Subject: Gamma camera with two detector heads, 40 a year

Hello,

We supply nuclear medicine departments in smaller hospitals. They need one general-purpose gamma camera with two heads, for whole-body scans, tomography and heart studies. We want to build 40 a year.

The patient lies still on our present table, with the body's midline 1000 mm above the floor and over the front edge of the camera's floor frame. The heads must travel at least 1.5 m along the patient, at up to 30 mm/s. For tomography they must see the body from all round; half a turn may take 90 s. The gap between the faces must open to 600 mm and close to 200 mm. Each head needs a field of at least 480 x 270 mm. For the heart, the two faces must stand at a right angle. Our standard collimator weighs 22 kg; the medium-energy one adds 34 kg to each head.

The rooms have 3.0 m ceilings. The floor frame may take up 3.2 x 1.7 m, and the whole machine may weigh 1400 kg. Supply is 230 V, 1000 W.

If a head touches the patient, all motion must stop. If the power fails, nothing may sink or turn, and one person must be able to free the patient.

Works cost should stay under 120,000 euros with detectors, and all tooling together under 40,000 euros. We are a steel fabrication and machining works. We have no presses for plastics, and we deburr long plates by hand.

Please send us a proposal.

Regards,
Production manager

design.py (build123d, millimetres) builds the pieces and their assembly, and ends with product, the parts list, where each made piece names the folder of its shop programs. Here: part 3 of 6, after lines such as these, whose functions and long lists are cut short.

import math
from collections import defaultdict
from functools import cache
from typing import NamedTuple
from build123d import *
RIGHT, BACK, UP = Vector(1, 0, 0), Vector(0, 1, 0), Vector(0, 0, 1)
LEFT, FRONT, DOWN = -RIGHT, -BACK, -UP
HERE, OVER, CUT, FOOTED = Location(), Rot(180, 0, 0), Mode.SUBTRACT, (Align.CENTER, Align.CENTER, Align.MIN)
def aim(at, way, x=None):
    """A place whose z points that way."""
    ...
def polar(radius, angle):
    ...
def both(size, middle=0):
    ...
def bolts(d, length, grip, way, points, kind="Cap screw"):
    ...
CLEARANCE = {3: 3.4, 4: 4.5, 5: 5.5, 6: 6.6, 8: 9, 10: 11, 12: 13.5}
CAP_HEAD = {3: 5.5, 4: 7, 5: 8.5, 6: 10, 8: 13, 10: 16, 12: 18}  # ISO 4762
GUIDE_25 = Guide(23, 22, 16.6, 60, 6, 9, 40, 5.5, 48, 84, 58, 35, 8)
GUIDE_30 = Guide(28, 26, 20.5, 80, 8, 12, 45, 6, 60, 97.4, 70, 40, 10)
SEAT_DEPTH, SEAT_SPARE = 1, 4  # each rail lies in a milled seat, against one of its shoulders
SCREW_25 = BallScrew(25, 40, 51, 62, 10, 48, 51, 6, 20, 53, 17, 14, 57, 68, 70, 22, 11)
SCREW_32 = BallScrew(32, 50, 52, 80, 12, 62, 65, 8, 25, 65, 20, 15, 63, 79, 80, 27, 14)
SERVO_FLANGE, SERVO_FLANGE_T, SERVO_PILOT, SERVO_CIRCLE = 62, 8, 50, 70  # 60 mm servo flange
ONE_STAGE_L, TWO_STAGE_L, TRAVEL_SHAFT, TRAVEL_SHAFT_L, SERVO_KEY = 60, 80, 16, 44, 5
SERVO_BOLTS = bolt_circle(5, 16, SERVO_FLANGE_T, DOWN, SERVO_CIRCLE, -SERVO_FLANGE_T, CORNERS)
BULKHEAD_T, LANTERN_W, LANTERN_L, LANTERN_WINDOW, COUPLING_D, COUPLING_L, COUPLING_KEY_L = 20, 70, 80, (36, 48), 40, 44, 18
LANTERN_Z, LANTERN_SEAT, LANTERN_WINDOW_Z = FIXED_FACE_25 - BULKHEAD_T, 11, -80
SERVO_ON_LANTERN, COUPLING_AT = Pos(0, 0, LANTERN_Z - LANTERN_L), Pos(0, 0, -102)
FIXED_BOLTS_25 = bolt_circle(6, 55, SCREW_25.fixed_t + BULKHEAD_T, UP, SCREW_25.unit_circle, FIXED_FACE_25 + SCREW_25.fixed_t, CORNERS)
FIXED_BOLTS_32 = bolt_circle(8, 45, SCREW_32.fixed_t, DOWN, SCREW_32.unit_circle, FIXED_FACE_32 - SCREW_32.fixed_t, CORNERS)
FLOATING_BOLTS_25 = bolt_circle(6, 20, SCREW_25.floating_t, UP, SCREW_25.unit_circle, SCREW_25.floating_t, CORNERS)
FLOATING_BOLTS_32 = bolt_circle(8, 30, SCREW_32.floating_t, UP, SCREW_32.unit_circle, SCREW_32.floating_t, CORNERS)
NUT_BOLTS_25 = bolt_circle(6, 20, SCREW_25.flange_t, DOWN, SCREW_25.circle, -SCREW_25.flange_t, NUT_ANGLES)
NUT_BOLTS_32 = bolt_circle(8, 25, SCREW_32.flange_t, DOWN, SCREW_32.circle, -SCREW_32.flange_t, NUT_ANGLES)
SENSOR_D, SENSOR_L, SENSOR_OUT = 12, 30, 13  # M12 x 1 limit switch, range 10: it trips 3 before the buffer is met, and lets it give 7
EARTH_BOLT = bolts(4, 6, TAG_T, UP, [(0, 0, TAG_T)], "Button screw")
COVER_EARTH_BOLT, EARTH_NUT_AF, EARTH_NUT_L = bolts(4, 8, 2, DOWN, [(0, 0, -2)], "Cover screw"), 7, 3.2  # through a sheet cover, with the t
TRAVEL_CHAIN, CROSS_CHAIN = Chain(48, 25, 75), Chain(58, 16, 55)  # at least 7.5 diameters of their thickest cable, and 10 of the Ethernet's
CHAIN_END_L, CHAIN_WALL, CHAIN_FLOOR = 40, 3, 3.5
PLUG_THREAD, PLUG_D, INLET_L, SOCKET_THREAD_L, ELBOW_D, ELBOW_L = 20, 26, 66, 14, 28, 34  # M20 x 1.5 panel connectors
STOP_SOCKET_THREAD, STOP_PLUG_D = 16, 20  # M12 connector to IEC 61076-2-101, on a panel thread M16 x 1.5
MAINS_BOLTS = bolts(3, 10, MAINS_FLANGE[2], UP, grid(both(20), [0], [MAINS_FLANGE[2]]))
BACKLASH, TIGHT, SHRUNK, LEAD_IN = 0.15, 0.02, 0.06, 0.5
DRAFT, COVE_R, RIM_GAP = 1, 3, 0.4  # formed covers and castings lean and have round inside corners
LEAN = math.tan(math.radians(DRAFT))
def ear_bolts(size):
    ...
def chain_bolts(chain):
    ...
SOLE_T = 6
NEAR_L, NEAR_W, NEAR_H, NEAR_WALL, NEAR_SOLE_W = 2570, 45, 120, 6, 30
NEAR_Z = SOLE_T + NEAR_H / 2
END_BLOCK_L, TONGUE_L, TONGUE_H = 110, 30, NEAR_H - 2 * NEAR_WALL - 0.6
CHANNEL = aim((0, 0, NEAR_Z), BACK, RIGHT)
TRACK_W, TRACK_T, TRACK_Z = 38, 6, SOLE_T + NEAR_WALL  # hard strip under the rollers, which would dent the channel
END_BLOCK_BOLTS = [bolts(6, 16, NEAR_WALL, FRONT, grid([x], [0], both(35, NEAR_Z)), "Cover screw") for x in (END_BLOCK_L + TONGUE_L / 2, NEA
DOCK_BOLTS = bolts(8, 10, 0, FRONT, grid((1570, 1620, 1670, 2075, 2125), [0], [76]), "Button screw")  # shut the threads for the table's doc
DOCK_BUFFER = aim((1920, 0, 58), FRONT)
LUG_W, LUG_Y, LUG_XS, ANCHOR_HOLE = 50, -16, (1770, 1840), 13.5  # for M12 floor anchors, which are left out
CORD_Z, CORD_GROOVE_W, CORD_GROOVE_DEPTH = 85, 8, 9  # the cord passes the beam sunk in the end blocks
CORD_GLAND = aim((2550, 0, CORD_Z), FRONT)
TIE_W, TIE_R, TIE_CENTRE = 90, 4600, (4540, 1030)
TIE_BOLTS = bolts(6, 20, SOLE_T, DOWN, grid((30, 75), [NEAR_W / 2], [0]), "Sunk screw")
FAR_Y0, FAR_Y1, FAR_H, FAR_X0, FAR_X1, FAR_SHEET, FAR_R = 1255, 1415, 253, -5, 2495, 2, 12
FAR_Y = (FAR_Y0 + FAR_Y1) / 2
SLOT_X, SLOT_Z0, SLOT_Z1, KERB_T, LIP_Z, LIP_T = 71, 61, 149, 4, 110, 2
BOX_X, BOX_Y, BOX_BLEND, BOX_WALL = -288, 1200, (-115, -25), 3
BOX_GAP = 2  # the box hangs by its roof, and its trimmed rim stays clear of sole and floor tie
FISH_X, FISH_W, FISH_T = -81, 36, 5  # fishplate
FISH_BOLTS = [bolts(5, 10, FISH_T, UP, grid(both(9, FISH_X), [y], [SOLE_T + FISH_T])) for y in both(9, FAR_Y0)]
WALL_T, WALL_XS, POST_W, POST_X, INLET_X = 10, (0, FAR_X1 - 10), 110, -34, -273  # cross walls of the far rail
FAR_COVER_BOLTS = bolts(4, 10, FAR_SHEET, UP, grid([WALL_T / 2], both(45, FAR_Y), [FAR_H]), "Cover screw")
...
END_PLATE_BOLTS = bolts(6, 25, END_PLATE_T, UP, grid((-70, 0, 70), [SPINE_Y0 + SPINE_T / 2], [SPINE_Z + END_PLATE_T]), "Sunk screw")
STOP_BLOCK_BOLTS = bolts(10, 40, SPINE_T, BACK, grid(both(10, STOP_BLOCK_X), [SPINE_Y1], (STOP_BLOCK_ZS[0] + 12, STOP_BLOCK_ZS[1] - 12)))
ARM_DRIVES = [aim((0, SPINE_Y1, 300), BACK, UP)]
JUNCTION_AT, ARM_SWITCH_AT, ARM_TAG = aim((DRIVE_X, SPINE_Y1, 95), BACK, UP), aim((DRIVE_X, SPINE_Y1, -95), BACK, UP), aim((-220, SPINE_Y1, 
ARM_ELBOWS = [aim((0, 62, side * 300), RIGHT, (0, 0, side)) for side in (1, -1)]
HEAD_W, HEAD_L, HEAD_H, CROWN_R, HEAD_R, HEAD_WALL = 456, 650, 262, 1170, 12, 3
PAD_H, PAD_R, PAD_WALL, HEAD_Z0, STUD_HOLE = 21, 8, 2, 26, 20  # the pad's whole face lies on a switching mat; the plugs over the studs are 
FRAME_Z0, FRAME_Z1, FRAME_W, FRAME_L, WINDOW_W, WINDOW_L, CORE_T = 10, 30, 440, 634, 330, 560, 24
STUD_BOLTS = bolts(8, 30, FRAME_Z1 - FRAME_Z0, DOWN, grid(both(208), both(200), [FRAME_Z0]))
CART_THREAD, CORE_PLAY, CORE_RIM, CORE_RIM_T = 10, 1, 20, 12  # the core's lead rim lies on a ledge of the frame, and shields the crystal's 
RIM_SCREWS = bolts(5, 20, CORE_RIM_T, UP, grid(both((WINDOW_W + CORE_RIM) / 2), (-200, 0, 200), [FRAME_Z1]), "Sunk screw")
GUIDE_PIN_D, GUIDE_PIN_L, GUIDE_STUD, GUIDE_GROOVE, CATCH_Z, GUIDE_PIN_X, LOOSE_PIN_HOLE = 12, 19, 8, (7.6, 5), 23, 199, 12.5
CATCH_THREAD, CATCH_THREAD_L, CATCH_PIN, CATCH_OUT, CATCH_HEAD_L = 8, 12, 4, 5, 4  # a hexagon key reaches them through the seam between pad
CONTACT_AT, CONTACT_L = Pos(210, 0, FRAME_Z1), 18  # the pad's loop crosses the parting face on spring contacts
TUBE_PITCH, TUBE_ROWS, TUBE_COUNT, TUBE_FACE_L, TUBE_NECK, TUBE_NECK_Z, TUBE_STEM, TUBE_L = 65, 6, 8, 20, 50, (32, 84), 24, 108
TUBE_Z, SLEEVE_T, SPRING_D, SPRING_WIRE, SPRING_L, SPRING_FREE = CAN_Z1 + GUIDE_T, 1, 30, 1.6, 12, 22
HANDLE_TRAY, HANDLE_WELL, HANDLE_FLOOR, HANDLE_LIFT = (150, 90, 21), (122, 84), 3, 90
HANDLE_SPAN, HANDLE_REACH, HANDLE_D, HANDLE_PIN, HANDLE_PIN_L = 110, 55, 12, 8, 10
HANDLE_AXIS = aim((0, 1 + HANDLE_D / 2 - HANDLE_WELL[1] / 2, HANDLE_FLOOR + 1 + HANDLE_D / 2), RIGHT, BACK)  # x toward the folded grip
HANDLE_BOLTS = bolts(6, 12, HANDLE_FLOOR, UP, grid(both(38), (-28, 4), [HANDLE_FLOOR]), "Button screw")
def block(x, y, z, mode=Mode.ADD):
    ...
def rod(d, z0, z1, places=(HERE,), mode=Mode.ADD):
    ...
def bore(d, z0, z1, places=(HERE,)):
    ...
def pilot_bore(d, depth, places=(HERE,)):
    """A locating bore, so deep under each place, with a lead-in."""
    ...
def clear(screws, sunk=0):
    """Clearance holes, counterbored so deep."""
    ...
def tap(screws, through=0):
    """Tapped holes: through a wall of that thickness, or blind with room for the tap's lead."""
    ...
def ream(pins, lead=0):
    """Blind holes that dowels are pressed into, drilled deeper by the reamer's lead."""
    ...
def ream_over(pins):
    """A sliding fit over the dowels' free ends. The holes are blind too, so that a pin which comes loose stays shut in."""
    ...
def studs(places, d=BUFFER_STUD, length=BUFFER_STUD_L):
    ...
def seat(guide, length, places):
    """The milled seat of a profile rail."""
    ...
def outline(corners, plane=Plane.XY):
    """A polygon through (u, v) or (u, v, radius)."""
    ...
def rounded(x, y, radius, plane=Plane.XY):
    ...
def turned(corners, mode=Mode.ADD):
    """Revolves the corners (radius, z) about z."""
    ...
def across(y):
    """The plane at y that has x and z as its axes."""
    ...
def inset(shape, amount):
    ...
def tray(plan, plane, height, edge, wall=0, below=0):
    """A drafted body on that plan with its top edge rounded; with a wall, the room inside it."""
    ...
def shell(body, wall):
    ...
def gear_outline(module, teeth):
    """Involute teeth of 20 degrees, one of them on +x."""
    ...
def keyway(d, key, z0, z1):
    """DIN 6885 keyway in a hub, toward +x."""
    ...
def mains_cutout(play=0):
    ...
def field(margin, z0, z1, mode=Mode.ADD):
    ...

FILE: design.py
def make_sleeve():
    r, (low, high) = TUBE_NECK / 2 + 0.1, TUBE_NECK_Z
    with BuildPart() as sleeve:
        turned([(r, low), (r + SLEEVE_T, low), (r + SLEEVE_T, high + 2 * SLEEVE_T), (TUBE_STEM / 2 + 0.5, high + 2 * SLEEVE_T), (TUBE_STEM / 2 + 0.5, high), (r, high)])
    return sleeve.part


def make_collimator_core():
    with BuildPart() as core:
        field(0, FRAME_Z1 - CORE_T, FRAME_Z1)
        field(-CORE_RIM, FRAME_Z1 - CORE_RIM_T, FRAME_Z1)
        clear(RIM_SCREWS)
    return core.part


def make_pad_switch():
    with BuildPart() as mat:  # live all over; its border is built up to bear on the frame
        extrude(rounded(both(FRAME_W / 2 - 1), both(FRAME_L / 2 - 1), HEAD_R - 1, Plane.XY.offset(PAD_WALL)), amount=FRAME_Z0 - PAD_WALL)
        field(-CORE_PLAY, FRAME_Z1 - CORE_T, FRAME_Z0, CUT)
        bore(CAP_HEAD[STUD_BOLTS.d] + 3, 0, FRAME_Z0, STUD_BOLTS.seats)
        bore(SENSOR_D, -FRAME_Z1, 0, [CONTACT_AT])
    return mat.part


@cache
def make_pad_contact():
    with BuildPart() as half:
        rod(SENSOR_D, -CONTACT_L, 0)
    return half.part


def make_guide_pin():
    r, (root, groove), z = GUIDE_PIN_D / 2 - 0.1, GUIDE_GROOVE, FRAME_Z1 - CATCH_Z
    with BuildPart() as pin:
        turned([(0, -GUIDE_STUD), (GUIDE_STUD / 2, -GUIDE_STUD), (GUIDE_STUD / 2, 0), (r, 0), (r, z - groove / 2), (root / 2, z - groove / 2), (root / 2, z + groove / 2), (r, z + groove / 2), (r, GUIDE_PIN_L - 4), (r - 2, GUIDE_PIN_L), (0, GUIDE_PIN_L)])
    return pin.part


def make_catch():
    r, tip = CATCH_PIN / 2, -CATCH_THREAD_L - CATCH_OUT
    with BuildPart() as plunger:  # a quarter turn of a key draws its pin and rests it; drawn as one piece, with its pin out
        turned([(0, tip), (r, tip), (r, -CATCH_THREAD_L), (CATCH_THREAD / 2, -CATCH_THREAD_L), (CATCH_THREAD / 2, 0), (0, 0)])
        with BuildSketch():
            RegularPolygon(5, 6, major_radius=False)
            RegularPolygon(1.5, 6, major_radius=False, mode=CUT)
        extrude(amount=CATCH_HEAD_L)
    return plunger.part


def make_collimator_switch():
    with BuildPart() as switch:  # drawn as one piece, with its plunger pressed
        rod(SENSOR_D / 2, 0, 2)
        rod(SENSOR_D, 2, SENSOR_L)
        with BuildSketch(Plane.XY.offset(SENSOR_L - 6)):  # flats for the spanner
            Circle(SENSOR_D)
            Rectangle(SENSOR_D - 2, SENSOR_D + 1, mode=CUT)
        extrude(amount=6, mode=CUT)
    return switch.part


def make_handle_tray():
    (length, width, height), (well_l, well_w) = HANDLE_TRAY, HANDLE_WELL
    with BuildPart() as case:  # its thick ends hold the spring and the switch
        extrude(rounded(both(length / 2), both(width / 2), 8), amount=height)
        block(both(well_l / 2), both(well_w / 2), (HANDLE_FLOOR, height), CUT)
        block(both(well_l / 2), both(4, HANDLE_AXIS.position.Y + HANDLE_REACH - 4), (0, HANDLE_FLOOR + 1))  # the folded handle lies on this rib
        block(both(well_l / 2), (-well_w / 2, 1 - well_w / 2), (height - 3, height))  # and the lifted one against this lip
        bore(HANDLE_PIN + 0.1, *both(HANDLE_SPAN / 2 + HANDLE_D / 2 + HANDLE_PIN_L + 0.1), [HANDLE_AXIS])
        clear(HANDLE_BOLTS)
    return case.part


def make_handle():
    outside, inside = HANDLE_SPAN / 2 + HANDLE_D / 2 - 0.1, HANDLE_SPAN / 2 - HANDLE_D / 3
    with BuildPart() as handle:
        for side in (1, -1):
            with BuildSketch(Plane.XY.offset(side * inside)):
                with Locations((HANDLE_REACH / 2, 0)):
                    SlotCenterToCenter(HANDLE_REACH, HANDLE_D)
            extrude(amount=side * (outside - inside))
            rod(HANDLE_PIN, side * outside, side * (outside + HANDLE_PIN_L))
        rod(HANDLE_D, -inside, inside, [Pos(HANDLE_REACH, 0)])
    return handle.part


# ================================================================ floor frame
def make_far_sole():
    with BuildPart() as sole:
        block((INLET_X - 5, FAR_X1), (FAR_Y0, FAR_Y1), (0, SOLE_T))
        clear(ANCHORS)
        for screws in (FISH_BOLTS[1], TRANSFORMER_BOLTS.at(TRANSFORMER_AT), EARTH_BOLT.at(*SOLE_TAGS), chain_bolts(TRAVEL_CHAIN).at(TRAVEL_CHAIN_ENDS[0])):
            tap(screws, SOLE_T)
        tap(SOLE_JACKS, SOLE_JACKS.length)
        bore(CLEARANCE[BAR_JACKS.d], -BAR_TOP, 0, BAR_JACKS.seats)
    return sole.part


def make_guide_bar():
    with BuildPart() as bar:
        block((BAR_X0, BAR_X1), (BAR_Y0, BAR_Y0 + BAR_W), (SOLE_T, BAR_TOP))
        seat(GUIDE_30, 2 * BAR_X1, [TRAVEL_RAIL])
        tap(TRAVEL_RAIL_BOLTS)
        tap(STOP_BOLTS.at(*TRAVEL_STOPS))
        tap(BAR_JACKS, BAR_H)
        clear(RACK_BOLTS)
    return bar.part


def make_kerb():
    with BuildPart() as kerb:
        extrude(outline([(FAR_X0, SOLE_T), (WALL_XS[1], SOLE_T), (WALL_XS[1], SLOT_Z0), (SLOT_X, SLOT_Z0), (SLOT_X, SLOT_Z1), (FAR_X0, SLOT_Z1)], across(FAR_Y0)), amount=KERB_T, dir=BACK)
    return kerb.part


def make_rail_wall(open_to_box):
    front, back, top = FAR_Y0 + KERB_T, FAR_Y1 - FAR_SHEET - 0.3, FAR_H - FAR_SHEET
    with BuildPart() as wall:
        extrude(outline([(front, SOLE_T), (back, SOLE_T), (back, top, FAR_R), (front, top, FAR_R)], Plane.YZ), amount=WALL_T)
        tap(FAR_COVER_BOLTS)
        if open_to_box:
            extrude(rounded((front + 30, back - 14), (SOLE_T + 12, 90), 10, Plane.YZ), amount=WALL_T, mode=CUT)
    return wall.part


def make_box_post():
    with BuildPart() as post:
        block((POST_X, POST_X + WALL_T), (FAR_Y - POST_W / 2, FAR_Y + 20), (SOLE_T, FAR_H - BOX_WALL))
        tap(BOX_BOLTS)
        tap(ear_bolts(JUNCTION).at(BOX_JUNCTION_AT), WALL_T)
    return post.part


def make_inlet_plate():
    with BuildPart() as plate:
        block((INLET_X, INLET_X + WALL_T), both(POST_W / 2, FAR_Y), (SOLE_T, FAR_H - BOX_WALL))
        tap(BOX_BOLTS)
        extrude(INLETS[0] * mains_cutout(), amount=WALL_T, dir=RIGHT, mode=CUT)
        tap(MAINS_BOLTS.at(INLETS[0]), WALL_T)
        for thread, inlet in zip((PLUG_THREAD, STOP_SOCKET_THREAD), INLETS[1:]):
            bore(thread, -WALL_T, 0, [inlet])
    return plate.part


def make_far_cover():
    with BuildPart() as cover:
        extrude(rounded((FAR_Y0, FAR_Y1), (-FAR_H, FAR_H), FAR_R, Plane.YZ.offset(FAR_X0)), amount=FAR_X1 - FAR_X0)
        extrude(rounded((FAR_Y0 + FAR_SHEET, FAR_Y1 - FAR_SHEET), (-FAR_H, FAR_H - FAR_SHEET), FAR_R - FAR_SHEET, Plane.YZ.offset(FAR_X0)), amount=FAR_X1 - FAR_X0, mode=CUT)
        block((FAR_X0, FAR_X1), (FAR_Y0, FAR_Y), (-FAR_H, SLOT_Z1), CUT)
        block((FAR_X0, FAR_X1), (FAR_Y, FAR_Y1), (-FAR_H, SOLE_T), CUT)
        clear(FAR_COVER_BOLTS.at(*[Pos(x, 0, 0) for x in WALL_XS]))
        clear(COVER_EARTH_BOLT.at(FAR_COVER_TAG))
    return cover.part


def make_slot_lip():
    with BuildPart() as lip:
        block((SLOT_X + 1, WALL_XS[1] - 1), (FAR_Y0 + FAR_SHEET, FAR_Y0 + FAR_SHEET + LIP_T), (LIP_Z, SLOT_Z1 + 25))
    return lip.part


def end_box_body(wall=0, below=0):
    plan = outline([(BOX_X, FAR_Y1, FAR_R + 4), (BOX_X, BOX_Y, FAR_R + 4), (BOX_BLEND[0], BOX_Y, 60), (BOX_BLEND[1], FAR_Y0, 60), (40, FAR_Y0, FAR_R + 4), (40, FAR_Y1, FAR_R + 4)])
    return tray(plan, Plane.XY.offset(SOLE_T + BOX_GAP), FAR_H - SOLE_T - BOX_GAP, FAR_R - 2, wall, below)


def inlet_slots():
    """Open to the rim, so that the box lifts off the wired connectors."""
    half = PLUG_D / 2 + 2
    return [rounded(both(half, inlet.position.Y), (-half, inlet.position.Z + half), half - 1, Plane.YZ.offset(BOX_X - 1)).face() for inlet in INLETS[1:]]


def make_end_box():
    with BuildPart() as cover:
        shell(end_box_body, BOX_WALL)
        block((FAR_X0 - SEAM, 100), (BOX_Y, FAR_Y1 + 1), (0, FAR_H + 1), CUT)
        extrude(inlet_slots(), amount=3 * BOX_WALL, dir=RIGHT, mode=CUT)
        clear(BOX_BOLTS)
    return cover.part


def make_floor_tie():
    with BuildPart() as tie:
        with BuildSketch():
            with Locations(TIE_CENTRE):
                Circle(TIE_R + TIE_W / 2)
                Circle(TIE_R - TIE_W / 2, mode=CUT)
            Rectangle(500, FAR_Y0, align=(Align.CENTER, Align.MIN), mode=Mode.INTERSECT)
        extrude(amount=SOLE_T)
        clear(TIE_BOLTS)
        tap(FISH_BOLTS[0], SOLE_T)
    return tie.part


def make_fishplate():
    with BuildPart() as plate:
        extrude(rounded(both(FISH_W / 2, FISH_X), both(FISH_W / 2, FAR_Y0), 4, Plane.XY.offset(SOLE_T)), amount=FISH_T)
        for screws in FISH_BOLTS:
            clear(screws)
    return plate.part

def make_near_channel():
    x, local = (END_BLOCK_L, NEAR_L - END_BLOCK_L), CHANNEL.inverse()
    with BuildPart() as channel:
        block(x, both(NEAR_H / 2), (0, NEAR_W))
        block(x, both(NEAR_H / 2 - NEAR_WALL), (NEAR_WALL, NEAR_W), CUT)
        for screws in END_BLOCK_BOLTS:
            clear(screws.at(local))
        tap(DOCK_BOLTS.at(local), NEAR_WALL)
        tap(studs([local * DOCK_BUFFER]), NEAR_WALL)
    return channel.part


def make_near_sole():
    with BuildPart() as sole:
        block((END_BLOCK_L, NEAR_L), (NEAR_W - NEAR_SOLE_W, NEAR_W), (0, SOLE_T))
    return sole.part


def make_track_strip():
    with BuildPart() as strip:  # bedded in epoxy between the tongues of the end blocks
        block(both(NEAR_L / 2 - END_BLOCK_L - TONGUE_L - 0.5, NEAR_L / 2), (NEAR_W - TRACK_W, NEAR_W), (TRACK_Z, TRACK_Z + TRACK_T))
    return strip.part


def make_floor_lug():
    with BuildPart() as lug:
        block(both(LUG_W / 2), (0, NEAR_W - NEAR_SOLE_W - LUG_Y), (0, SOLE_T))
        rod(LUG_W, 0, SOLE_T)
        bore(ANCHOR_HOLE, 0, SOLE_T)
    return lug.part


def make_level_lug():
    with BuildPart() as lug:
        block(both(LEVEL_LUG[0] / 2), (0, LEVEL_LUG[1]), (0, SOLE_T))
        clear(LUG_ANCHOR)
        tap(LUG_JACK, LUG_JACK.length)
    return lug.part


def cord_groove(right):
    ends = (15, END_BLOCK_L + TONGUE_L + 10)
    return rounded(sorted(NEAR_L - x if right else x for x in ends), both(CORD_GROOVE_W / 2, CORD_Z), 3.5, across(NEAR_W))


def make_end_block(right):
    end, way = (NEAR_L, -1) if right else (0, 1)
    with BuildPart() as cap:
        block((end, end + way * END_BLOCK_L), (0, NEAR_W), both(NEAR_H / 2, NEAR_Z))
        block((end, end + way * (END_BLOCK_L + TONGUE_L)), (NEAR_WALL, NEAR_W), both(TONGUE_H / 2, NEAR_Z))
        extrude(cord_groove(right), amount=CORD_GROOVE_DEPTH, dir=FRONT, mode=CUT)
        tap(END_BLOCK_BOLTS[right])
        if right:
            bore(SENSOR_D, -NEAR_W - 1, 0, [CORD_GLAND])
        else:
            tap(TIE_BOLTS)
    return cap.part


def make_travel_stop():
    with BuildPart() as stop:
        block((-STOP_T, 0), both(STOP_W / 2), (0, STOP_H))
        clear(STOP_BOLTS)
        tap(studs([STOP_BUFFER]), STOP_T)
        bore(SENSOR_D, -STOP_T, 0, [STOP_SENSOR])
    return stop.part


# ================================================================ beam
def beam_cover_body(wall=0, below=0):
    def hump(x0, x1, top, left_r, y0):
        lean, low = LEAN * (top - SKIRT_Z), SKIRT_Z - 40
        section = outline([(x0 - 40 * LEAN, low), (x1 + 40 * LEAN, low), (x1 - lean, top, DECK_R), (x0 + lean, top, left_r)])
        with BuildPart() as part:
            extrude(across(y0 - 5) * inset(section, wall), amount=BEAM_Y1 + 35 - y0, dir=BACK)
            split(bisect_by=Plane((0, y0, SKIRT_Z), z_dir=(0, 1, -LEAN)))
            fillet(part.faces().sort_by(Axis.Y)[0].edges().sort_by(Axis.Z)[1:], DECK_R - 2 - wall)
        return part.part

    with BuildPart() as body:
        add(hump(BEAM_X0, SHOULDER_X1 + 2, SHOULDER_Z, SHOULDER_R, SHOULDER_Y0 + wall))
        add(hump(DECK_X0, BEAM_X1, DECK_Z, DECK_R, BEAM_Y0 - 30))
        fillet(body.edges(Select.NEW).filter_by(lambda e: e.center().Z > SKIRT_Z and e.center().Y < BEAM_Y1), COVE_R + wall)
        block(both(500), (0, BEAM_Y1 + 50), (SKIRT_Z - below, SKIRT_Z - 50), CUT)
    return body.part


def deck_slot(side):
    """Open toward the middle."""
    x, width, start = DECK_SLOTS[side > 0]
    return rounded(sorted((x + side * width / 2, x - side * 2 * width)), (start, SLOT_END), 6, Plane.XY.offset(UNDER_DECK - 1))


def make_beam_cover(side):
    """Left, middle or right. The outer two slide off sideways and the middle one forward, while the column stands."""
    span = (DECK_SEAMS[side > 0] + side * SEAM, side * 500) if side else DECK_SEAMS
    with BuildPart() as cover:
        shell(beam_cover_body, BEAM_WALL)
        block(span, (BEAM_Y0, BEAM_Y1), (0, SLIDE_TOP), Mode.INTERSECT)
        if side:
            extrude(deck_slot(side), amount=SLIDE_TOP - UNDER_DECK, mode=CUT)
        for screws in DECK_BOLTS:
            clear(screws)
    return cover.part


def make_deck_bar():
    with BuildPart() as bar:
        block(both(DECK_BAR_W / 2), DECK_BAR_YS, (BULKHEAD_TOP, UNDER_DECK))
        for screws in BULKHEAD_BOLTS:
            clear(screws.at(Pos(DECK_BAR_X, 0, 0)), DECK_BAR_SINK)
    return bar.part


def make_shoulder_bar():
    with BuildPart() as bar:
        block(both(SHOULDER_BAR_W / 2), SHOULDER_BAR_YS, (UNDER_DECK + SHOULDER_SPACER_L, SHOULDER_Z - BEAM_WALL))
        clear(SHOULDER_BOLTS)
    return bar.part


def make_beam_floor():
    with BuildPart() as floor:
        block((FLOOR_X0, FLOOR_X1), (FLOOR_Y0, FLOOR_Y1), (FLOOR_Z0, FLOOR_Z1))
        seat(GUIDE_30, 2 * BEAM_Y1, CROSS_RAILS)
        for screws in (CROSS_RAIL_BOLTS, *BULKHEAD_BOLTS):
            tap(screws, FLOOR_Z1 - FLOOR_Z0)
    return floor.part


def make_chain_tray():
    with BuildPart() as plate:
        block((TRAY_X0, FLOOR_X0), (FLOOR_Y0, FLOOR_Y1), (FLOOR_Z0, FLOOR_Z0 + TRAY_T))
        tap(chain_bolts(CROSS_CHAIN).at(CROSS_CHAIN_ENDS[0]), TRAY_T)
    return plate.part


def make_beam_rib():
    with BuildPart() as rib:
        block(both(RIB_T / 2), (FLOOR_Y0, FLOOR_Y1), (FLOOR_Z1, UNDER_DECK))
        tap(SHOULDER_BOLTS)
    return rib.part


def make_beam_front():
    left, right = DECK_X0 + BEAM_WALL + 3, BEAM_X1 - BEAM_WALL - 3
    with BuildPart() as plate:
        extrude(outline([(left, FLOOR_Z0), (right, FLOOR_Z0), (right, UNDER_DECK, DECK_R), (left, UNDER_DECK, DECK_R)], across(BEAM_Y0)), amount=FRONT_T, dir=BACK)
        bore(ROLLER_COLLAR + TIGHT, -FRONT_T, 0, ROLLERS)
        for screws in DECK_BOLTS:
            tap(screws)
    return plate.part


def make_beam_rear():
    left, right, step, top = BEAM_X0 + BEAM_WALL + 4, BEAM_X1 - BEAM_WALL - 3, SHOULDER_X1 - BEAM_WALL - 3, SHOULDER_Z - BEAM_WALL
    with BuildPart() as plate:
        extrude(outline([(left, FLOOR_Z0), (right, FLOOR_Z0), (right, UNDER_DECK, DECK_R), (step, UNDER_DECK), (step, top, DECK_R), (left, top, SHOULDER_R - 4)], across(FLOOR_Y1)), amount=REAR_T, dir=BACK)
        pilot_bore(SERVO_PILOT, REAR_T, [TRAVEL_MOTOR * OVER])
        tap(SERVO_BOLTS.at(TRAVEL_MOTOR), REAR_T)
        tap(GUARD_BOLTS, REAR_T)
        extrude(rounded(both(16, CABLE_WAY_X), both(17, 81), 8, across(FLOOR_Y1)), amount=REAR_T, dir=BACK, mode=CUT)  # cable way
        tap(studs(CROSS_BUFFERS[1:]), REAR_T)
        bore(SENSOR_D, -REAR_T, 0, CROSS_SENSORS[1:])
        tap(EARTH_BOLT.at(BEAM_TAG), REAR_T)
        tap(DECK_BOLTS[1])
    return plate.part


def make_saddle():
    with BuildPart() as saddle:
        block((SADDLE_X0, SADDLE_X1), (BEAM_Y1, SADDLE_Y1), (SADDLE_Z - SADDLE_STOCK, SADDLE_Z + SADDLE_T))
        block((SADDLE_X0, SADDLE_X1), (SADDLE_SEAT_Y, SADDLE_Y1), (0, SADDLE_Z), CUT)  # the blocks' seat, milled to height from the motor's bore
        clear(SADDLE_BOLTS, SADDLE_T)
    return saddle.part


def make_switch_flag():
    with BuildPart() as flag:
        block(both(FLAG_T / 2), both(FLAG_W / 2, TRAVEL_RAIL_Y), (SADDLE_Z + SADDLE_T, SADDLE_Z + SADDLE_T + FLAG_H))
    return flag.part


def make_chain_shelf():
    with BuildPart() as shelf:
        block(both(CHAIN_END_L / 2, SHELF_X), (TRAVEL_RAIL_Y - FLAG_W / 2, TRAVEL_CHAIN_Y + TRAVEL_CHAIN.width / 2), (SHELF_Z, SHELF_Z + SHELF_T))
        tap(chain_bolts(TRAVEL_CHAIN).at(TRAVEL_CHAIN_ENDS[1]), SHELF_T)
    return shelf.part


def make_chain_arm():
    with BuildPart() as arm:
        block((TRAY_X0, -CROSS_X - BLADE_T / 2), both(CHAIN_END_L / 2, CHAIN_ARM_Y), (CHAIN_ARM_TOP - CHAIN_ARM_T, CHAIN_ARM_TOP))
        tap(chain_bolts(CROSS_CHAIN).at(CROSS_CHAIN_ENDS[1]), CHAIN_ARM_T)
        tap(CHAIN_ARM_BOLTS.at(SLIDES[0]))
    return arm.part


def guard_room():
    (left, right), top, radius = both(GUARD_ROOM / 2, TRAVEL_X), TRAVEL_Z + GUARD_ROOM / 2, GUARD_ROOM / 2 - 1
    return outline([(left, GUARD_ZS[0] - 12), (right, GUARD_ZS[0] - 12), (right, top, radius), (left, top, radius)], across(BEAM_Y1))


def make_pinion_guard():
    with BuildPart() as guard:  # a hood that passes over kerb and rack, and keeps a hand in the rail's slot from the pinion
        block(GUARD_XS, (BEAM_Y1, GUARD_Y1), GUARD_ZS)
        block(GUARD_XS, (BEAM_Y1, GUARD_NECK[0]), (GUARD_ZS[0], GUARD_NECK[1]), CUT)
        extrude(guard_room(), amount=GUARD_Y1 - GUARD_T - BEAM_Y1, dir=BACK, mode=CUT)
        clear(GUARD_BOLTS, GUARD_Y1 - BEAM_Y1 - GUARD_BOLTS.grip)
    return guard.part


def make_travel_pinion():
    with BuildPart() as pinion:
        extrude(gear_outline(RACK_MODULE, TRAVEL_TEETH), amount=RACK_W)
        bore(TRAVEL_SHAFT, 0, RACK_W)
        keyway(TRAVEL_SHAFT, SERVO_KEY, 0, RACK_W)
    return pinion.part


def make_cross_bulkhead(rear):
    y = REAR_BULKHEAD_Y if rear else FRONT_BULKHEAD_Y
    with BuildPart() as bulkhead:
        block(both(BULKHEAD_X), (y, y + BULKHEAD_T), (FLOOR_Z1, BULKHEAD_TOP))
        pilot_bore(SCREW_25.pilot, BULKHEAD_T, [aim((0, y, CROSS_Z), FRONT)])
        clear(BULKHEAD_BOLTS[rear])
        if rear:
            clear(FIXED_BOLTS_25.at(CROSS_SCREW))
        else:
            tap(FLOATING_BOLTS_25.at(CROSS_FLOATING), BULKHEAD_T)
            tap(studs(CROSS_BUFFERS[:1]), BULKHEAD_T)
            bore(SENSOR_D, -BULKHEAD_T, 0, CROSS_SENSORS[:1])
    return bulkhead.part


def lantern_window():
    """A key reaches both clamp screws of the coupling through it."""
    return rounded(both(LANTERN_WINDOW[0] / 2), both(LANTERN_WINDOW[1] / 2, LANTERN_WINDOW_Z), 8, Plane.XZ)


@cache
def make_lantern():
    with BuildPart() as lantern:
        block(both(LANTERN_W / 2), both(LANTERN_W / 2), (LANTERN_Z - LANTERN_L, LANTERN_Z))
        pilot_bore(SERVO_PILOT, LANTERN_L, [SERVO_ON_LANTERN * OVER])
        pilot_bore(SCREW_25.pilot, LANTERN_SEAT, [Pos(0, 0, LANTERN_Z)])
        extrude(lantern_window(), amount=LANTERN_W, both=True, mode=CUT)
        tap(FIXED_BOLTS_25)
        tap(SERVO_BOLTS.at(SERVO_ON_LANTERN))
    return lantern.part


def blade_gap():
    """The cables rise between the blades."""
    return rounded(both(BLADE_GAP / 2), both(SLIDE_TOP - SLIDE_Z - SHOE_T, SLIDE_TOP), 10, Plane.YZ)


def make_cross_slide():
    with BuildPart() as slide:
        block(both(GUIDE_30.block_w / 2), both(SLIDE_L / 2), (SLIDE_Z, SLIDE_Z + SHOE_T))
        block(both(BLADE_T / 2), both(SLIDE_L / 2), (SLIDE_Z, SLIDE_TOP))
        extrude(blade_gap(), amount=BLADE_T, both=True, mode=CUT)
        clear(SHOE_BOLTS)
        tap(FOOT_BOLTS)
        tap(CROSSBAR_BOLTS)
        clear(CHAIN_ARM_BOLTS)
    return slide.part


def make_crossbar():
    end, lug, low, dip = CROSS_X + 16, 42, CROSS_Z - 32, DECK_BAR_X + DECK_BAR_W / 2 + 7  # it dips under the deck's bars
    half = [(lug, low, 10), (lug + 14, SLIDE_Z - 6, 10), (end, SLIDE_Z), (end, CROSSBAR_TOP), (dip + 14, CROSSBAR_TOP), (dip, BULKHEAD_TOP - 4, 10)]
    with BuildPart() as bar:
        extrude(outline(half + [(-c[0], *c[1:]) for c in half[::-1]], across(CROSSBAR_Y)), amount=CROSSBAR_T, dir=BACK)
        pilot_bore(SCREW_25.nut_d, CROSSBAR_T, [CROSS_NUT * OVER])
        tap(NUT_BOLTS_25.at(CROSS_NUT), CROSSBAR_T)
        clear(CROSSBAR_BOLTS.at(*SLIDES))
    return bar.part


# ================================================================ column
def column_plan(margin=0, plane=Plane.XY):
    return rounded((COLUMN_X0 + margin, COLUMN_X1 - margin), (COLUMN_Y0 + margin, COLUMN_Y1 - margin), COLUMN_R - margin, plane)


def make_foot_plate():
    under = Plane.XY.offset(FOOT_PLATE_Z)
    with BuildPart() as plate:
        extrude(rounded((FOOT_PLATE_X0, COLUMN_X1), (COLUMN_Y0, COLUMN_Y1), COLUMN_R, under), amount=PLATE_T)
        extrude(rounded((FOOT_SEAT_XS[0] - 14, FOOT_SEAT_XS[0] + 45), both(45, COLUMN_MID[1]), 12, under), amount=PLATE_T, mode=CUT)  # cable way
        for x in FOOT_SEAT_XS:
            block(both(FOOT_SEAT_W / 2, x), (COLUMN_Y0, COLUMN_Y1), (FOOT_PLATE_Z, SLIDE_TOP), CUT)
        clear(FOOT_BOLTS.at(*[BEAM_IN_COLUMN * s for s in SLIDES]))
        bore(LIFT_SUPPORT_HOLE, FOOT_PLATE_Z, CORE_Z0)
        for screws in (FLOATING_BOLTS_32.at(LIFT_FLOATING), LIFT_BUFFER_STUDS, studs(FOOT_POSTS, 4)):
            tap(screws, PLATE_T)
        bore(SENSOR_D, -PLATE_T, 0, LIFT_SENSORS[:1])
    return plate.part


def core_notch():
    """The cables enter the core's foot from the left, and leave it through holes in its back."""
    return rounded(both(NOTCH_W / 2, NOTCH_Y), both(NOTCH_H, CORE_Z0), 8, Plane.YZ.offset(-CORE_W / 2))


def make_core():
    units = [(SUPPLY_48, [SUPPLY_48_AT]), (SUPPLY_24, [SUPPLY_24_AT]), (SAFETY_RELAY, [SAFETY_RELAY_AT]), (CONTACTOR, [CONTACTOR_AT]), (SHUNT, [SHUNT_AT]), (SERVO_DRIVE, COLUMN_DRIVES),
             (BREAKERS, [BREAKERS_AT]), (NETWORK_SWITCH, [COLUMN_SWITCH_AT])]
    with BuildPart() as core:
        for margin, mode in ((0, Mode.ADD), (CORE_WALL, CUT)):
            extrude(rounded(both(CORE_W / 2 - margin), (CORE_Y0 + margin, CORE_Y1 - margin), CORE_R - margin, Plane.XY.offset(CORE_Z0)), amount=CORE_Z1 - CORE_Z0, mode=mode)
        extrude(core_notch(), amount=CORE_WALL + 1, both=True, mode=CUT)
        bore(RISER_HOLE, -CORE_WALL, 0, [on_core(x, RISER_Z) for x in RISER_XS])
        for size, places in units:
            tap(ear_bolts(size).at(*places), CORE_WALL)
        tap(studs([CONTROL_AT * Pos(p) for p in CONTROL_HOLES], 4), CORE_WALL)
        tap(EARTH_BOLT.at(*CORE_TAGS), CORE_WALL)
    return core.part


def make_lift_bar():
    with BuildPart() as bar:
        block(both((CORE_Z1 - CORE_Z0) / 2), both(LIFT_BAR_W / 2), (SEAT_DEPTH - LIFT_BAR_T, SEAT_DEPTH))
        seat(GUIDE_30, HEIGHT, [HERE])
        tap(LIFT_RAIL_BOLTS)
    return bar.part


def make_top_plate():
    top = Plane.XY.offset(CORE_Z1)
    with BuildPart() as plate:
        extrude(column_plan(COLUMN_SHEET, top), amount=PLATE_T)
        bore(LIFT_SUPPORT_HOLE, CORE_Z1, CAP_Z)
        block(both(SCREW_SLOT / 2), (COLUMN_Y0, 0), (CORE_Z1, CAP_Z), CUT)  # the screw comes in from the front
        extrude(rounded(both(MOTOR_WINDOW / 2, LIFT_MOTOR.position.X), both(MOTOR_WINDOW / 2, LIFT_MOTOR.position.Y), 6, top), amount=PLATE_T, mode=CUT)
        for x in both(LIFT_X):  # the blocks are slid on from above
            extrude(rounded(both(GUIDE_30.block_w / 2 + 3, x), (CARRIAGE_Y1 - 2, LIFT_SEAT_Y - 2), 3, top), amount=PLATE_T, mode=CUT)
        extrude(rounded(both(120), (CORE_Y1 + 20, COLUMN_Y1 - 30), 15, top), amount=PLATE_T, mode=CUT)  # cables and warm air
        extrude(rounded(both(120), (CORE_Y0 + 55, CORE_Y1 - 25), 15, top), amount=PLATE_T, mode=CUT)
        for screws in (FIXED_BOLTS_32.at(LIFT_SCREW), MOTOR_PLATE_BOLTS.at(LIFT_MOTOR), BRAKE_PLATE_BOLTS.at(BRAKE_AT), LIFT_BUFFER_STUDS):
            tap(screws, PLATE_T)
        bore(SENSOR_D, -PLATE_T, 0, LIFT_SENSORS[1:])
        for screws in SIDE_BOLTS.values():
            tap(screws)
    return plate.part


def make_cover_tab():
    with BuildPart() as tab:
        block((-TAB_T, 0), both(TAB_W / 2), (0, TAB_H))
        bore(4, -TAB_T, 0, [aim((0, 0, TAB_SCREW_Z), RIGHT)])
    return tab.part


def belt_slots():
    """The motor is drawn along them to tension the belt."""
    with BuildSketch() as slots:
        with Locations(*[(seat.position.X, seat.position.Y) for seat in MOTOR_PLATE_BOLTS.seats]):
            SlotCenterToCenter(2 * BELT_TAKE_UP, CLEARANCE[MOTOR_PLATE_BOLTS.d])
    return slots.sketch.faces()


def make_motor_plate():
    with BuildPart() as plate:
        extrude(rounded(both(MOTOR_PLATE_W / 2), both(MOTOR_PLATE_W / 2), 8), amount=MOTOR_PLATE_T)
        pilot_bore(SERVO_PILOT, MOTOR_PLATE_T, [OVER])
        tap(SERVO_BOLTS, MOTOR_PLATE_T)
        extrude(belt_slots(), amount=MOTOR_PLATE_T, mode=CUT)
    return plate.part


def make_brake_plate():
    with BuildPart() as plate:  # the brake's disc bears on its top, which is masked from zinc
        rod(BRAKE_PLATE_D, -BRAKE_PLATE_T, 0)
        bore(BRAKE_HOLE, -BRAKE_PLATE_T, 0)
        tap(BRAKE_BOLTS, BRAKE_PLATE_T)
        clear(BRAKE_PLATE_BOLTS)
    return plate.part


def make_column_cover(side):
    front_seam, back_seam, far = LIFT_SLOT_X + side * SEAM / 2, COLUMN_MID[0] + side * SEAM / 2, -side * COLUMN_W
    with BuildPart() as cover:
        extrude(column_plan(0, Plane.XY.offset(CORE_Z0)), amount=CAP_Z - CORE_Z0)
        extrude(column_plan(COLUMN_SHEET, Plane.XY.offset(CORE_Z0)), amount=CAP_Z - CORE_Z0, mode=CUT)
        block((front_seam, far), (COLUMN_Y0, COLUMN_MID[1]), (0, CAP_Z), CUT)
        block((back_seam, far), (COLUMN_MID[1], COLUMN_Y1), (0, CAP_Z), CUT)
        block(both(LIFT_SLOT_W / 2, LIFT_SLOT_X), both(5, COLUMN_Y0), (LIFT_SLOT_Z0, LIFT_SLOT_Z1), CUT)
        with BuildSketch(across(COLUMN_Y1)):
            with Locations(*[(COLUMN_MID[0] + side * VENT_X, z) for z in VENT_ZS]), GridLocations(1, VENT_PITCH, 1, VENT_COUNT):
                SlotOverall(VENT_L, VENT_W)
        extrude(amount=5, both=True, mode=CUT)
        if side < 0:
            block(both(5, COLUMN_X0), both(NOTCH_W / 2, NOTCH_Y), (0, CORE_Z0 + NOTCH_H), CUT)  # cable way from the foot
        clear(SIDE_BOLTS[side])
        clear(COVER_EARTH_BOLT.at(COVER_TAGS[side]))
    return cover.part


def column_cap_body(wall=0, below=0):
    return tray(column_plan(), Plane.XY.offset(CAP_Z + SEAM), HEIGHT - CAP_Z - SEAM, 15, wall, below)


def make_column_cap():
    with BuildPart() as cap:
        shell(column_cap_body, CAP_WALL)
        clear(CAP_BOLTS)
    return cap.part


def foot_cover_body(wall=0, below=0):
    return tray(rounded((FOOT_X0, COLUMN_X0 + 50), both(FOOT_D / 2, COLUMN_MID[1]), FOOT_R + 6), Plane.XY.offset(FOOT_Z0), FOOT_Z1 - FOOT_Z0, FOOT_R, wall, below)


def post_bolts(places, post_l, grip):
    return bolts(4, 10, grip, UP, [(0, 0, post_l + grip)], "Cover screw").at(*places)


def foot_slot():
    x, y, width, length = FOOT_SLOT
    return rounded(both(width / 2, x), both(length / 2, y), 6, Plane.XY.offset(FOOT_Z1 - 5))


def make_foot_cover():
    with BuildPart() as cover:
        shell(foot_cover_body, FOOT_WALL)
        block((COLUMN_X0 - SEAM, 0), both(FOOT_D), (0, FOOT_Z1 + 1), CUT)
        extrude(foot_slot(), amount=6, mode=CUT)
        clear(post_bolts(FOOT_POSTS, FOOT_POST_L, FOOT_WALL))
    return cover.part


def make_control_board():
    with BuildPart() as board:
        Box(*CONTROL_BOARD, BOARD_T, align=FOOTED)
        bore(4.3, 0, BOARD_T, [Pos(p) for p in CONTROL_HOLES])
    return board.part

# ================================================================ lift carriage and hub
def make_lift_plate():
    with BuildPart() as plate:
        block(both(CARRIAGE_X), (CARRIAGE_Y0, CARRIAGE_Y1), both(CARRIAGE_Z))
        clear(CARRIAGE_BOLTS, CARRIAGE_T)
        clear(NUT_HOUSING_BOLTS, CARRIAGE_T)
        clear(NECK_BOLTS.at(HUB_IN_CARRIAGE))
        ream_over(NECK_DOWELS.at(HUB_IN_CARRIAGE))
        clear(CABLE_ARM_BOLTS)
        duct_x = HUB_IN_CARRIAGE.position.X + DRUM_X1
        extrude(rounded((duct_x - DUCT_DEPTH, duct_x + 40), both(DUCT_W / 2, DUCT_Z), 10, across(CARRIAGE_Y0)), amount=CARRIAGE_T, dir=BACK, mode=CUT)
    return plate.part


def make_cable_arm():
    ties = [LOOP_X + (k - 0.5) * LOOP_PITCH for k in range(LOOP_COUNT + 1)]
    corners = [(95, -55), (95, -81), (CARRIAGE_X + 5, -81), (ties[0] - 12, -125), (ties[-1] + 10, -125), (ties[-1] + 10, -55)]
    with BuildPart() as arm:
        extrude(outline([(*corner, 5) for corner in corners], across(CARRIAGE_Y1)), amount=CABLE_ARM_T, dir=BACK)
        bore(TIE_HOLE, 0, CABLE_ARM_T, [aim((x, CARRIAGE_Y1, -105), BACK) for x in ties])
        for screws in (CABLE_ARM_BOLTS, EARTH_BOLT.at(CARRIAGE_TAG)):
            tap(screws, CABLE_ARM_T)
    return arm.part


def make_nut_housing():
    with BuildPart() as housing:
        block(both(NUT_HOUSING_X), (CARRIAGE_Y1, NUT_HOUSING_Y), (0, NUT_HOUSING_L))
        pilot_bore(SCREW_32.nut_d, NUT_HOUSING_L, [OVER])
        tap(NUT_BOLTS_32)
        tap(NUT_HOUSING_BOLTS.at(LIFT_NUT.inverse()))
    return housing.part


def hub_casting(stock=0):
    """Drum, the pinions' bosses and neck as cast, drafted from the right face; stock lies on the faces that are machined."""
    right = Plane((DRUM_X1, 0, 0), x_dir=BACK, z_dir=LEFT)
    with BuildPart() as casting:
        for radius, x0, place in ((DRUM_R, DRUM_X0 - stock, AXIS), (BOSS_R + 2, BOSS_X0, PINION_AXIS)):
            with Locations(place * Pos(0, 0, x0)):
                Cone(radius - LEAN * (DRUM_X1 - x0), radius, DRUM_X1 - x0, align=FOOTED)
        extrude(rounded((0, NECK_Y + 2 * stock + 10 * (not stock)), both(NECK_Z), 3, right), amount=DRUM_X1 - NECK_X0, taper=DRAFT)
        fillet(casting.edges(Select.NEW).filter_by(lambda e: abs(e.center().X - NECK_X0) < 0.1), 2 * COVE_R)
        with Locations(HOLD_AXIS * Pos(0, 0, BOSS_X0)):
            Cone(BOSS_R - 4, HOLD_BOSS_R, DRUM_X1 - BOSS_X0, align=FOOTED)
        for place, flange in ((UNIT_AT, UNIT_FLANGE), (HOLD_AT, HOLD_FLANGE)) if stock else ():
            with Locations(place):
                Cone(flange / 2 + 1, flange / 2, stock, align=FOOTED)
        with Locations(AXIS * Pos(0, 0, DRUM_X0 - 5)):
            Cone(CHAMBER_R + LEAN * 72, CHAMBER_R - LEAN * (CHAMBER_X - 70), CHAMBER_X - DRUM_X0 + 5, align=FOOTED, mode=CUT)
            fillet(casting.edges(Select.LAST).filter_by(GeomType.CIRCLE).sort_by(Axis.X)[-1], 2 * COVE_R)
            Cone(RING_OD / 2 - 2, RING_OD / 2 - 4, RING_X + RING_W - DRUM_X0 + 2, align=FOOTED, mode=CUT)  # the bearing's seat, cast small
        with Locations(AXIS * Pos(0, 0, NECK_X0)):
            Cone(CABLE_BORE / 2, CABLE_BORE / 2 - 2 * LEAN * 50, 50, align=FOOTED, mode=CUT)
    return casting.part


def neck_duct():
    return rounded((DUCT_Y0, NECK_Y + 30), both(DUCT_W / 2, DUCT_Z), 12, Plane.YZ.offset(DRUM_X1 - DUCT_DEPTH))


def make_hub_housing():
    with BuildPart() as housing:
        add(hub_casting())
        block((0, DRUM_X1 + 1), (NECK_Y, NECK_Y + 20), both(DRUM_R), CUT)
        bore(RING_OD + 2, 0, RING_X, [AXIS])  # labyrinth round the spigot
        bore(RING_OD + BOLTED_PLAY, 0, RING_X + RING_W, [AXIS])
        for place, pilot_d in ((UNIT_AT, UNIT_PILOT), (HOLD_AT, HOLD_PILOT)):
            bore(PINION_ROOM, -PINION_DEPTH, 0, [place])
            pilot_bore(pilot_d, UNIT_SEAT, [place])
            bore(NEEDLE_D, -PINION_DEPTH - NEEDLE_L, 0, [place])
            bore(NEEDLE_D - 0.5, -PINION_DEPTH - NEEDLE_L - 2, 0, [place])
        bore(HUB_PIN.d - TIGHT, -HUB_PIN.length, 0, HUB_PIN.seats)
        extrude(neck_duct(), amount=DUCT_DEPTH + 1, mode=CUT)
        bore(GREASE_D, -45, 5, [GREASE_PLUG])
        bore(READER_D, 0, READER_L, [READER_AT])
        bore(CLEARANCE[8], NECK_X0, DRUM_X1, [AXIS * Pos(*polar(95, a)) for a in (90, 120, 150, 210, 240, 270)])  # breathers; the casting is clamped through them
        for screws in (RING_BOLTS.at(AXIS), UNIT_BOLTS, HOLD_BOLTS, NECK_BOLTS, studs(HUB_POSTS, 4, 6)):
            tap(screws)
        ream(NECK_DOWELS, lead=2)
    return housing.part


def hub_cover_body(wall=0, below=0):
    rim = DRUM_X1 + RIM_GAP
    face = Plane.YZ.offset(rim)
    with BuildSketch() as plan:
        add(outline([(0, -DRUM_R), (HUB_COVER_Y, -DRUM_R, 30), (HUB_COVER_Y, DRUM_R, 30), (0, DRUM_R)]))
        Circle(DRUM_R)
        with Locations(polar(PINION_CENTRES, HOLD_ANGLE)):  # a lobe over the brake's boss
            Circle(HOLD_BOSS_R + 2)
        fillet([v for v in plan.vertices() if abs(v.Y + DRUM_R) < 1e-3 and 1 < v.X < 2 * HOLD_AT.position.Y], 20)
    with BuildPart() as body:
        add(tray(plan.sketch, face, HUB_COVER_X - rim, 10, wall, below))
        for spans, top in ((((POD_Y0, POD_Y1), both(POD_Z)), POD_X), (HOLD_POD, HOLD_POD_X)):
            add(tray(rounded(*spans, POD_R), face.offset(10), top - rim - 10, 15, wall))
        fillet(body.faces().filter_by(Plane.YZ).sort_by(Axis.X)[1].inner_wires()[0].edges(), COVE_R + wall)
    return body.part


def make_hub_cover():
    with BuildPart() as cover:
        shell(hub_cover_body, HUB_COVER_WALL)
        clear(post_bolts(HUB_POSTS, HUB_POST_L, HUB_COVER_WALL))
    return cover.part


def pilot(d, end, shoulder):
    """A turned pilot with its lead-in, from its free end to its shoulder."""
    return [(d / 2 - 1, end), (d / 2, end + math.copysign(1, shoulder - end)), (d / 2, shoulder)]


GEAR_SEAT = RING_X + RING_W
GEAR_PILOT = [*pilot(RING_D - GROUND_PLAY, GEAR_SEAT - PILOT_L, GEAR_SEAT), (RING_FACE_D / 2, GEAR_SEAT)]
GEAR_COLLAR = pilot(COLLAR_D - BOLTED_PLAY, GEAR_X1 + COLLAR_L, ENCODER_X)
GEAR_STEP = [(STOP_RING_SEAT / 2, ENCODER_X), (STOP_RING_SEAT / 2, GEAR_X1)]
GEAR_INSIDE = [(GEAR_RECESS / 2, GEAR_SEAT - PILOT_L), (GEAR_RECESS / 2, GEAR_X1 - GEAR_WEB), (GEAR_BORE / 2, GEAR_X1 - GEAR_WEB), (GEAR_BORE / 2, GEAR_X1 + COLLAR_L)]
PINION_SHANK = pilot(SHANK_D + SHRUNK, SHANK_X1, PINION_X1)
PINION_STUB = pilot(STUB_D, PINION_X0 - NEEDLE_L, PINION_X0)
SPIGOT_LEFT = [*pilot(SPIGOT_PILOT - BOLTED_PLAY, -PILOT_L, -SPIGOT_SUNK), (RING_FACE_D / 2, -SPIGOT_SUNK)]
SPIGOT_RIGHT = [*pilot(RING_D - PILOT_PLAY, RING_X + PILOT_L, RING_X), (RING_FACE_D / 2, RING_X)]


def make_hub_gear():
    with BuildPart() as gear:
        extrude(Plane.XY.offset(GEAR_X0) * gear_outline(HUB_MODULE, GEAR_TEETH), amount=GEAR_X1 - GEAR_X0)
        bore(RING_D, GEAR_X0, GEAR_X1)
        turned([*GEAR_PILOT, (RING_FACE_D / 2, GEAR_X1), *GEAR_STEP[::-1], *GEAR_COLLAR[::-1], *GEAR_INSIDE[::-1]])
        clear(GEAR_BOLTS, 30)
        ream(STOP_PEGS, lead=2)
    return gear.part


def make_stop_ring():
    with BuildPart() as ring:
        with BuildSketch(Plane.XY.offset(STOP_RING_X)):
            Rectangle(STOP_LUG_R + 1, STOP_LUG_W, align=(Align.MIN, Align.CENTER))
            Circle(STOP_LUG_R, mode=Mode.INTERSECT)
            Circle(STOP_RING_D / 2)
            Circle(STOP_RING_SEAT / 2 + 0.3, mode=CUT)
        extrude(amount=STOP_RING_T)
    return ring.part


def key_seat():
    """DIN 6885 form A."""
    with BuildSketch(Plane.YZ.offset(SHANK_D / 2 - 0.4 * SHANK_KEY)) as slot:
        with Locations((0, SHANK_KEY_X)):
            SlotOverall(SHANK_KEY_L, SHANK_KEY, rotation=90)
    return slot.sketch


def make_hub_pinion():
    with BuildPart() as pinion:
        extrude(Plane.XY.offset(PINION_X0) * gear_outline(HUB_MODULE, PINION_TEETH), amount=PINION_X1 - PINION_X0)
        turned([(0, SHANK_X1), *PINION_SHANK, (0, PINION_X1)])
        turned([(0, PINION_STUB[0][1]), *PINION_STUB, (0, PINION_X0)])
        extrude(key_seat(), amount=SHANK_KEY, mode=CUT)
    return pinion.part


def make_pinion_key():
    with BuildPart() as key:
        extrude(key_seat(), amount=SHANK_KEY_H)
    return key.part


def make_spigot():
    with BuildPart() as spigot:
        turned([(SPIGOT_BORE / 2, -PILOT_L), *SPIGOT_LEFT, *SPIGOT_RIGHT[::-1], (SPIGOT_BORE / 2, RING_X + PILOT_L)])
        clear(ARM_BOLTS)
    return spigot.part


# ================================================================ arm
def arm_plan(grow=0):
    """The arm's outline in y and z, at its left face."""
    with BuildSketch() as plan:
        with BuildLine():
            for middle, end in (ARM_FRONT, ARM_BACK):
                ThreePointArc((end, -ARM_HALF), (middle, 0), (end, ARM_HALF))
            for z in both(ARM_HALF):
                Line((ARM_FRONT[1], z), (ARM_BACK[1], z))
        make_face()
        for end, radius in zip((ARM_FRONT[1], ARM_BACK[1]), ARM_CORNERS):
            fillet([v for v in plan.vertices() if abs(v.X - end) < 1e-3], radius)
    return inset(plan.sketch, -grow)


def arm_cover_body(wall=0, below=0):
    return tray(arm_plan(ARM_W * LEAN), Plane((0, 0, 0), x_dir=BACK, z_dir=LEFT), ARM_W, ARM_R, wall, below)


def arm_slots():
    """The front slots lie along the lid's edge, and are open toward it."""
    spans = (ARM_SLOTS[0][0] - 8, ARM_SLOTS[0][1]), ARM_SLOTS[1]
    return [rounded(ys, sorted(side * z for z in ARM_SLOT_Z), 6, Plane.YZ.offset(-ARM_W - 1)).face() for ys in spans for side in (1, -1)]


def lid_bolt():
    return post_bolts([HALVES[0] * LID_POST], LID_POST_L, ARM_WALL + 0.2)


def make_arm_cover(side):
    """The lid (None), the front shell or the rear shell."""
    span = {None: (-ARM_W, LID_SEAM_Y - SEAM / 2), -1: (LID_SEAM_Y + SEAM / 2, ARM_SEAM_Y - SEAM / 2), 1: (ARM_SEAM_Y + SEAM / 2, ARM_W)}[side]
    with BuildPart() as cover:
        shell(arm_cover_body, ARM_WALL)
        block((-ARM_W - 1, 1), span, both(2 * ARM_HALF), Mode.INTERSECT)
        if side:
            extrude(arm_slots(), amount=ARM_R, mode=CUT)
        bore(CRANK_HOLE, -ARM_WALL - 1, 1, CRANK_HOLES)
        bore(COVER_SLEEVE_D + 0.5, -ARM_WALL - 1, 1, ARM_COVER_BOLTS[0].seats)
        for screws in (ARM_COVER_BOLTS[1], ARM_TAB_BOLTS, RIM_BOLTS, lid_bolt()):
            clear(screws)
    return cover.part


def hatch_plan(lap=0):
    return rounded((HATCH_Y[0] - lap, HATCH_Y[1] + lap), (HATCH_Z[0] - lap, HATCH_Z[1] + lap), HATCH_R - lap, Plane.YZ)


def make_arm_hatch():
    with BuildPart() as hatch:
        extrude(hatch_plan(HATCH_LAP), amount=HATCH_T)
        clear(HATCH_BOLTS)
    return hatch.part


def make_arm_side():
    with BuildPart() as plate:
        extrude(Plane.YZ * arm_plan((ARM_W - SIDE_T) * LEAN - ARM_WALL - 1), amount=-SIDE_T)
        with Locations(*[pad * OVER for pad in RIM_PADS]):  # the shells' rims are screwed to these
            Box(SIDE_T, TAB_W, 3, align=FOOTED)
        for place in HATCHES:
            extrude(place * hatch_plan(), amount=-SIDE_T, mode=CUT)
        bore(SPIGOT_SEAT, -SPIGOT_SUNK, 0, [AXIS])
        pilot_bore(SPIGOT_PILOT, SIDE_T, [AXIS * Pos(0, 0, -SPIGOT_SUNK)])
        clear(ARM_BOLTS.at(AXIS))
        bore(CLEARANCE[8], -SIDE_T, 0, ARM_CLAMP_HOLES)
        bore(PLUG_THREAD, -SIDE_T, 0, ARM_ELBOWS)
        tap(HATCH_BOLTS.at(*HATCHES))
        tap(RIM_BOLTS)
    return plate.part


def make_spine():
    with BuildPart() as spine:
        block((SPINE_X0, -SIDE_T), (SPINE_Y0, SPINE_Y1), both(SPINE_Z))
        for place in (*ARM_TABS, *ARM_COVER_BOLTS[0].seats):  # fingers that carry the shells
            block((ARM_WALL - ARM_W, SPINE_X0), (SPINE_Y0, SPINE_Y1), both(TAB_W / 2, place.position.Z))
        for screws in ARM_COVER_BOLTS:
            tap(screws)
        block((-SIDE_T - 20, -SIDE_T), (SPINE_Y0, SPINE_Y1), both(110), CUT)  # clears the hub's screws and cables
        seat(GUIDE_25, 2 * ARM_HALF, RADIAL_RAILS)
        tap(RADIAL_RAIL_BOLTS, SPINE_T)
        clear(MIDDLE_BOLTS.at(HALVES[0]))
        clear(STOP_BLOCK_BOLTS.at(*HALVES))
        tap(END_PLATE_BOLTS.at(*HALVES))
        tap(ear_bolts(SERVO_DRIVE).at(*[half * ARM_DRIVES[0] for half in HALVES]), SPINE_T)
        for screws in (ear_bolts(JUNCTION).at(JUNCTION_AT), ear_bolts(NETWORK_SWITCH).at(ARM_SWITCH_AT), EARTH_BOLT.at(ARM_TAG)):
            tap(screws, SPINE_T)
    return spine.part
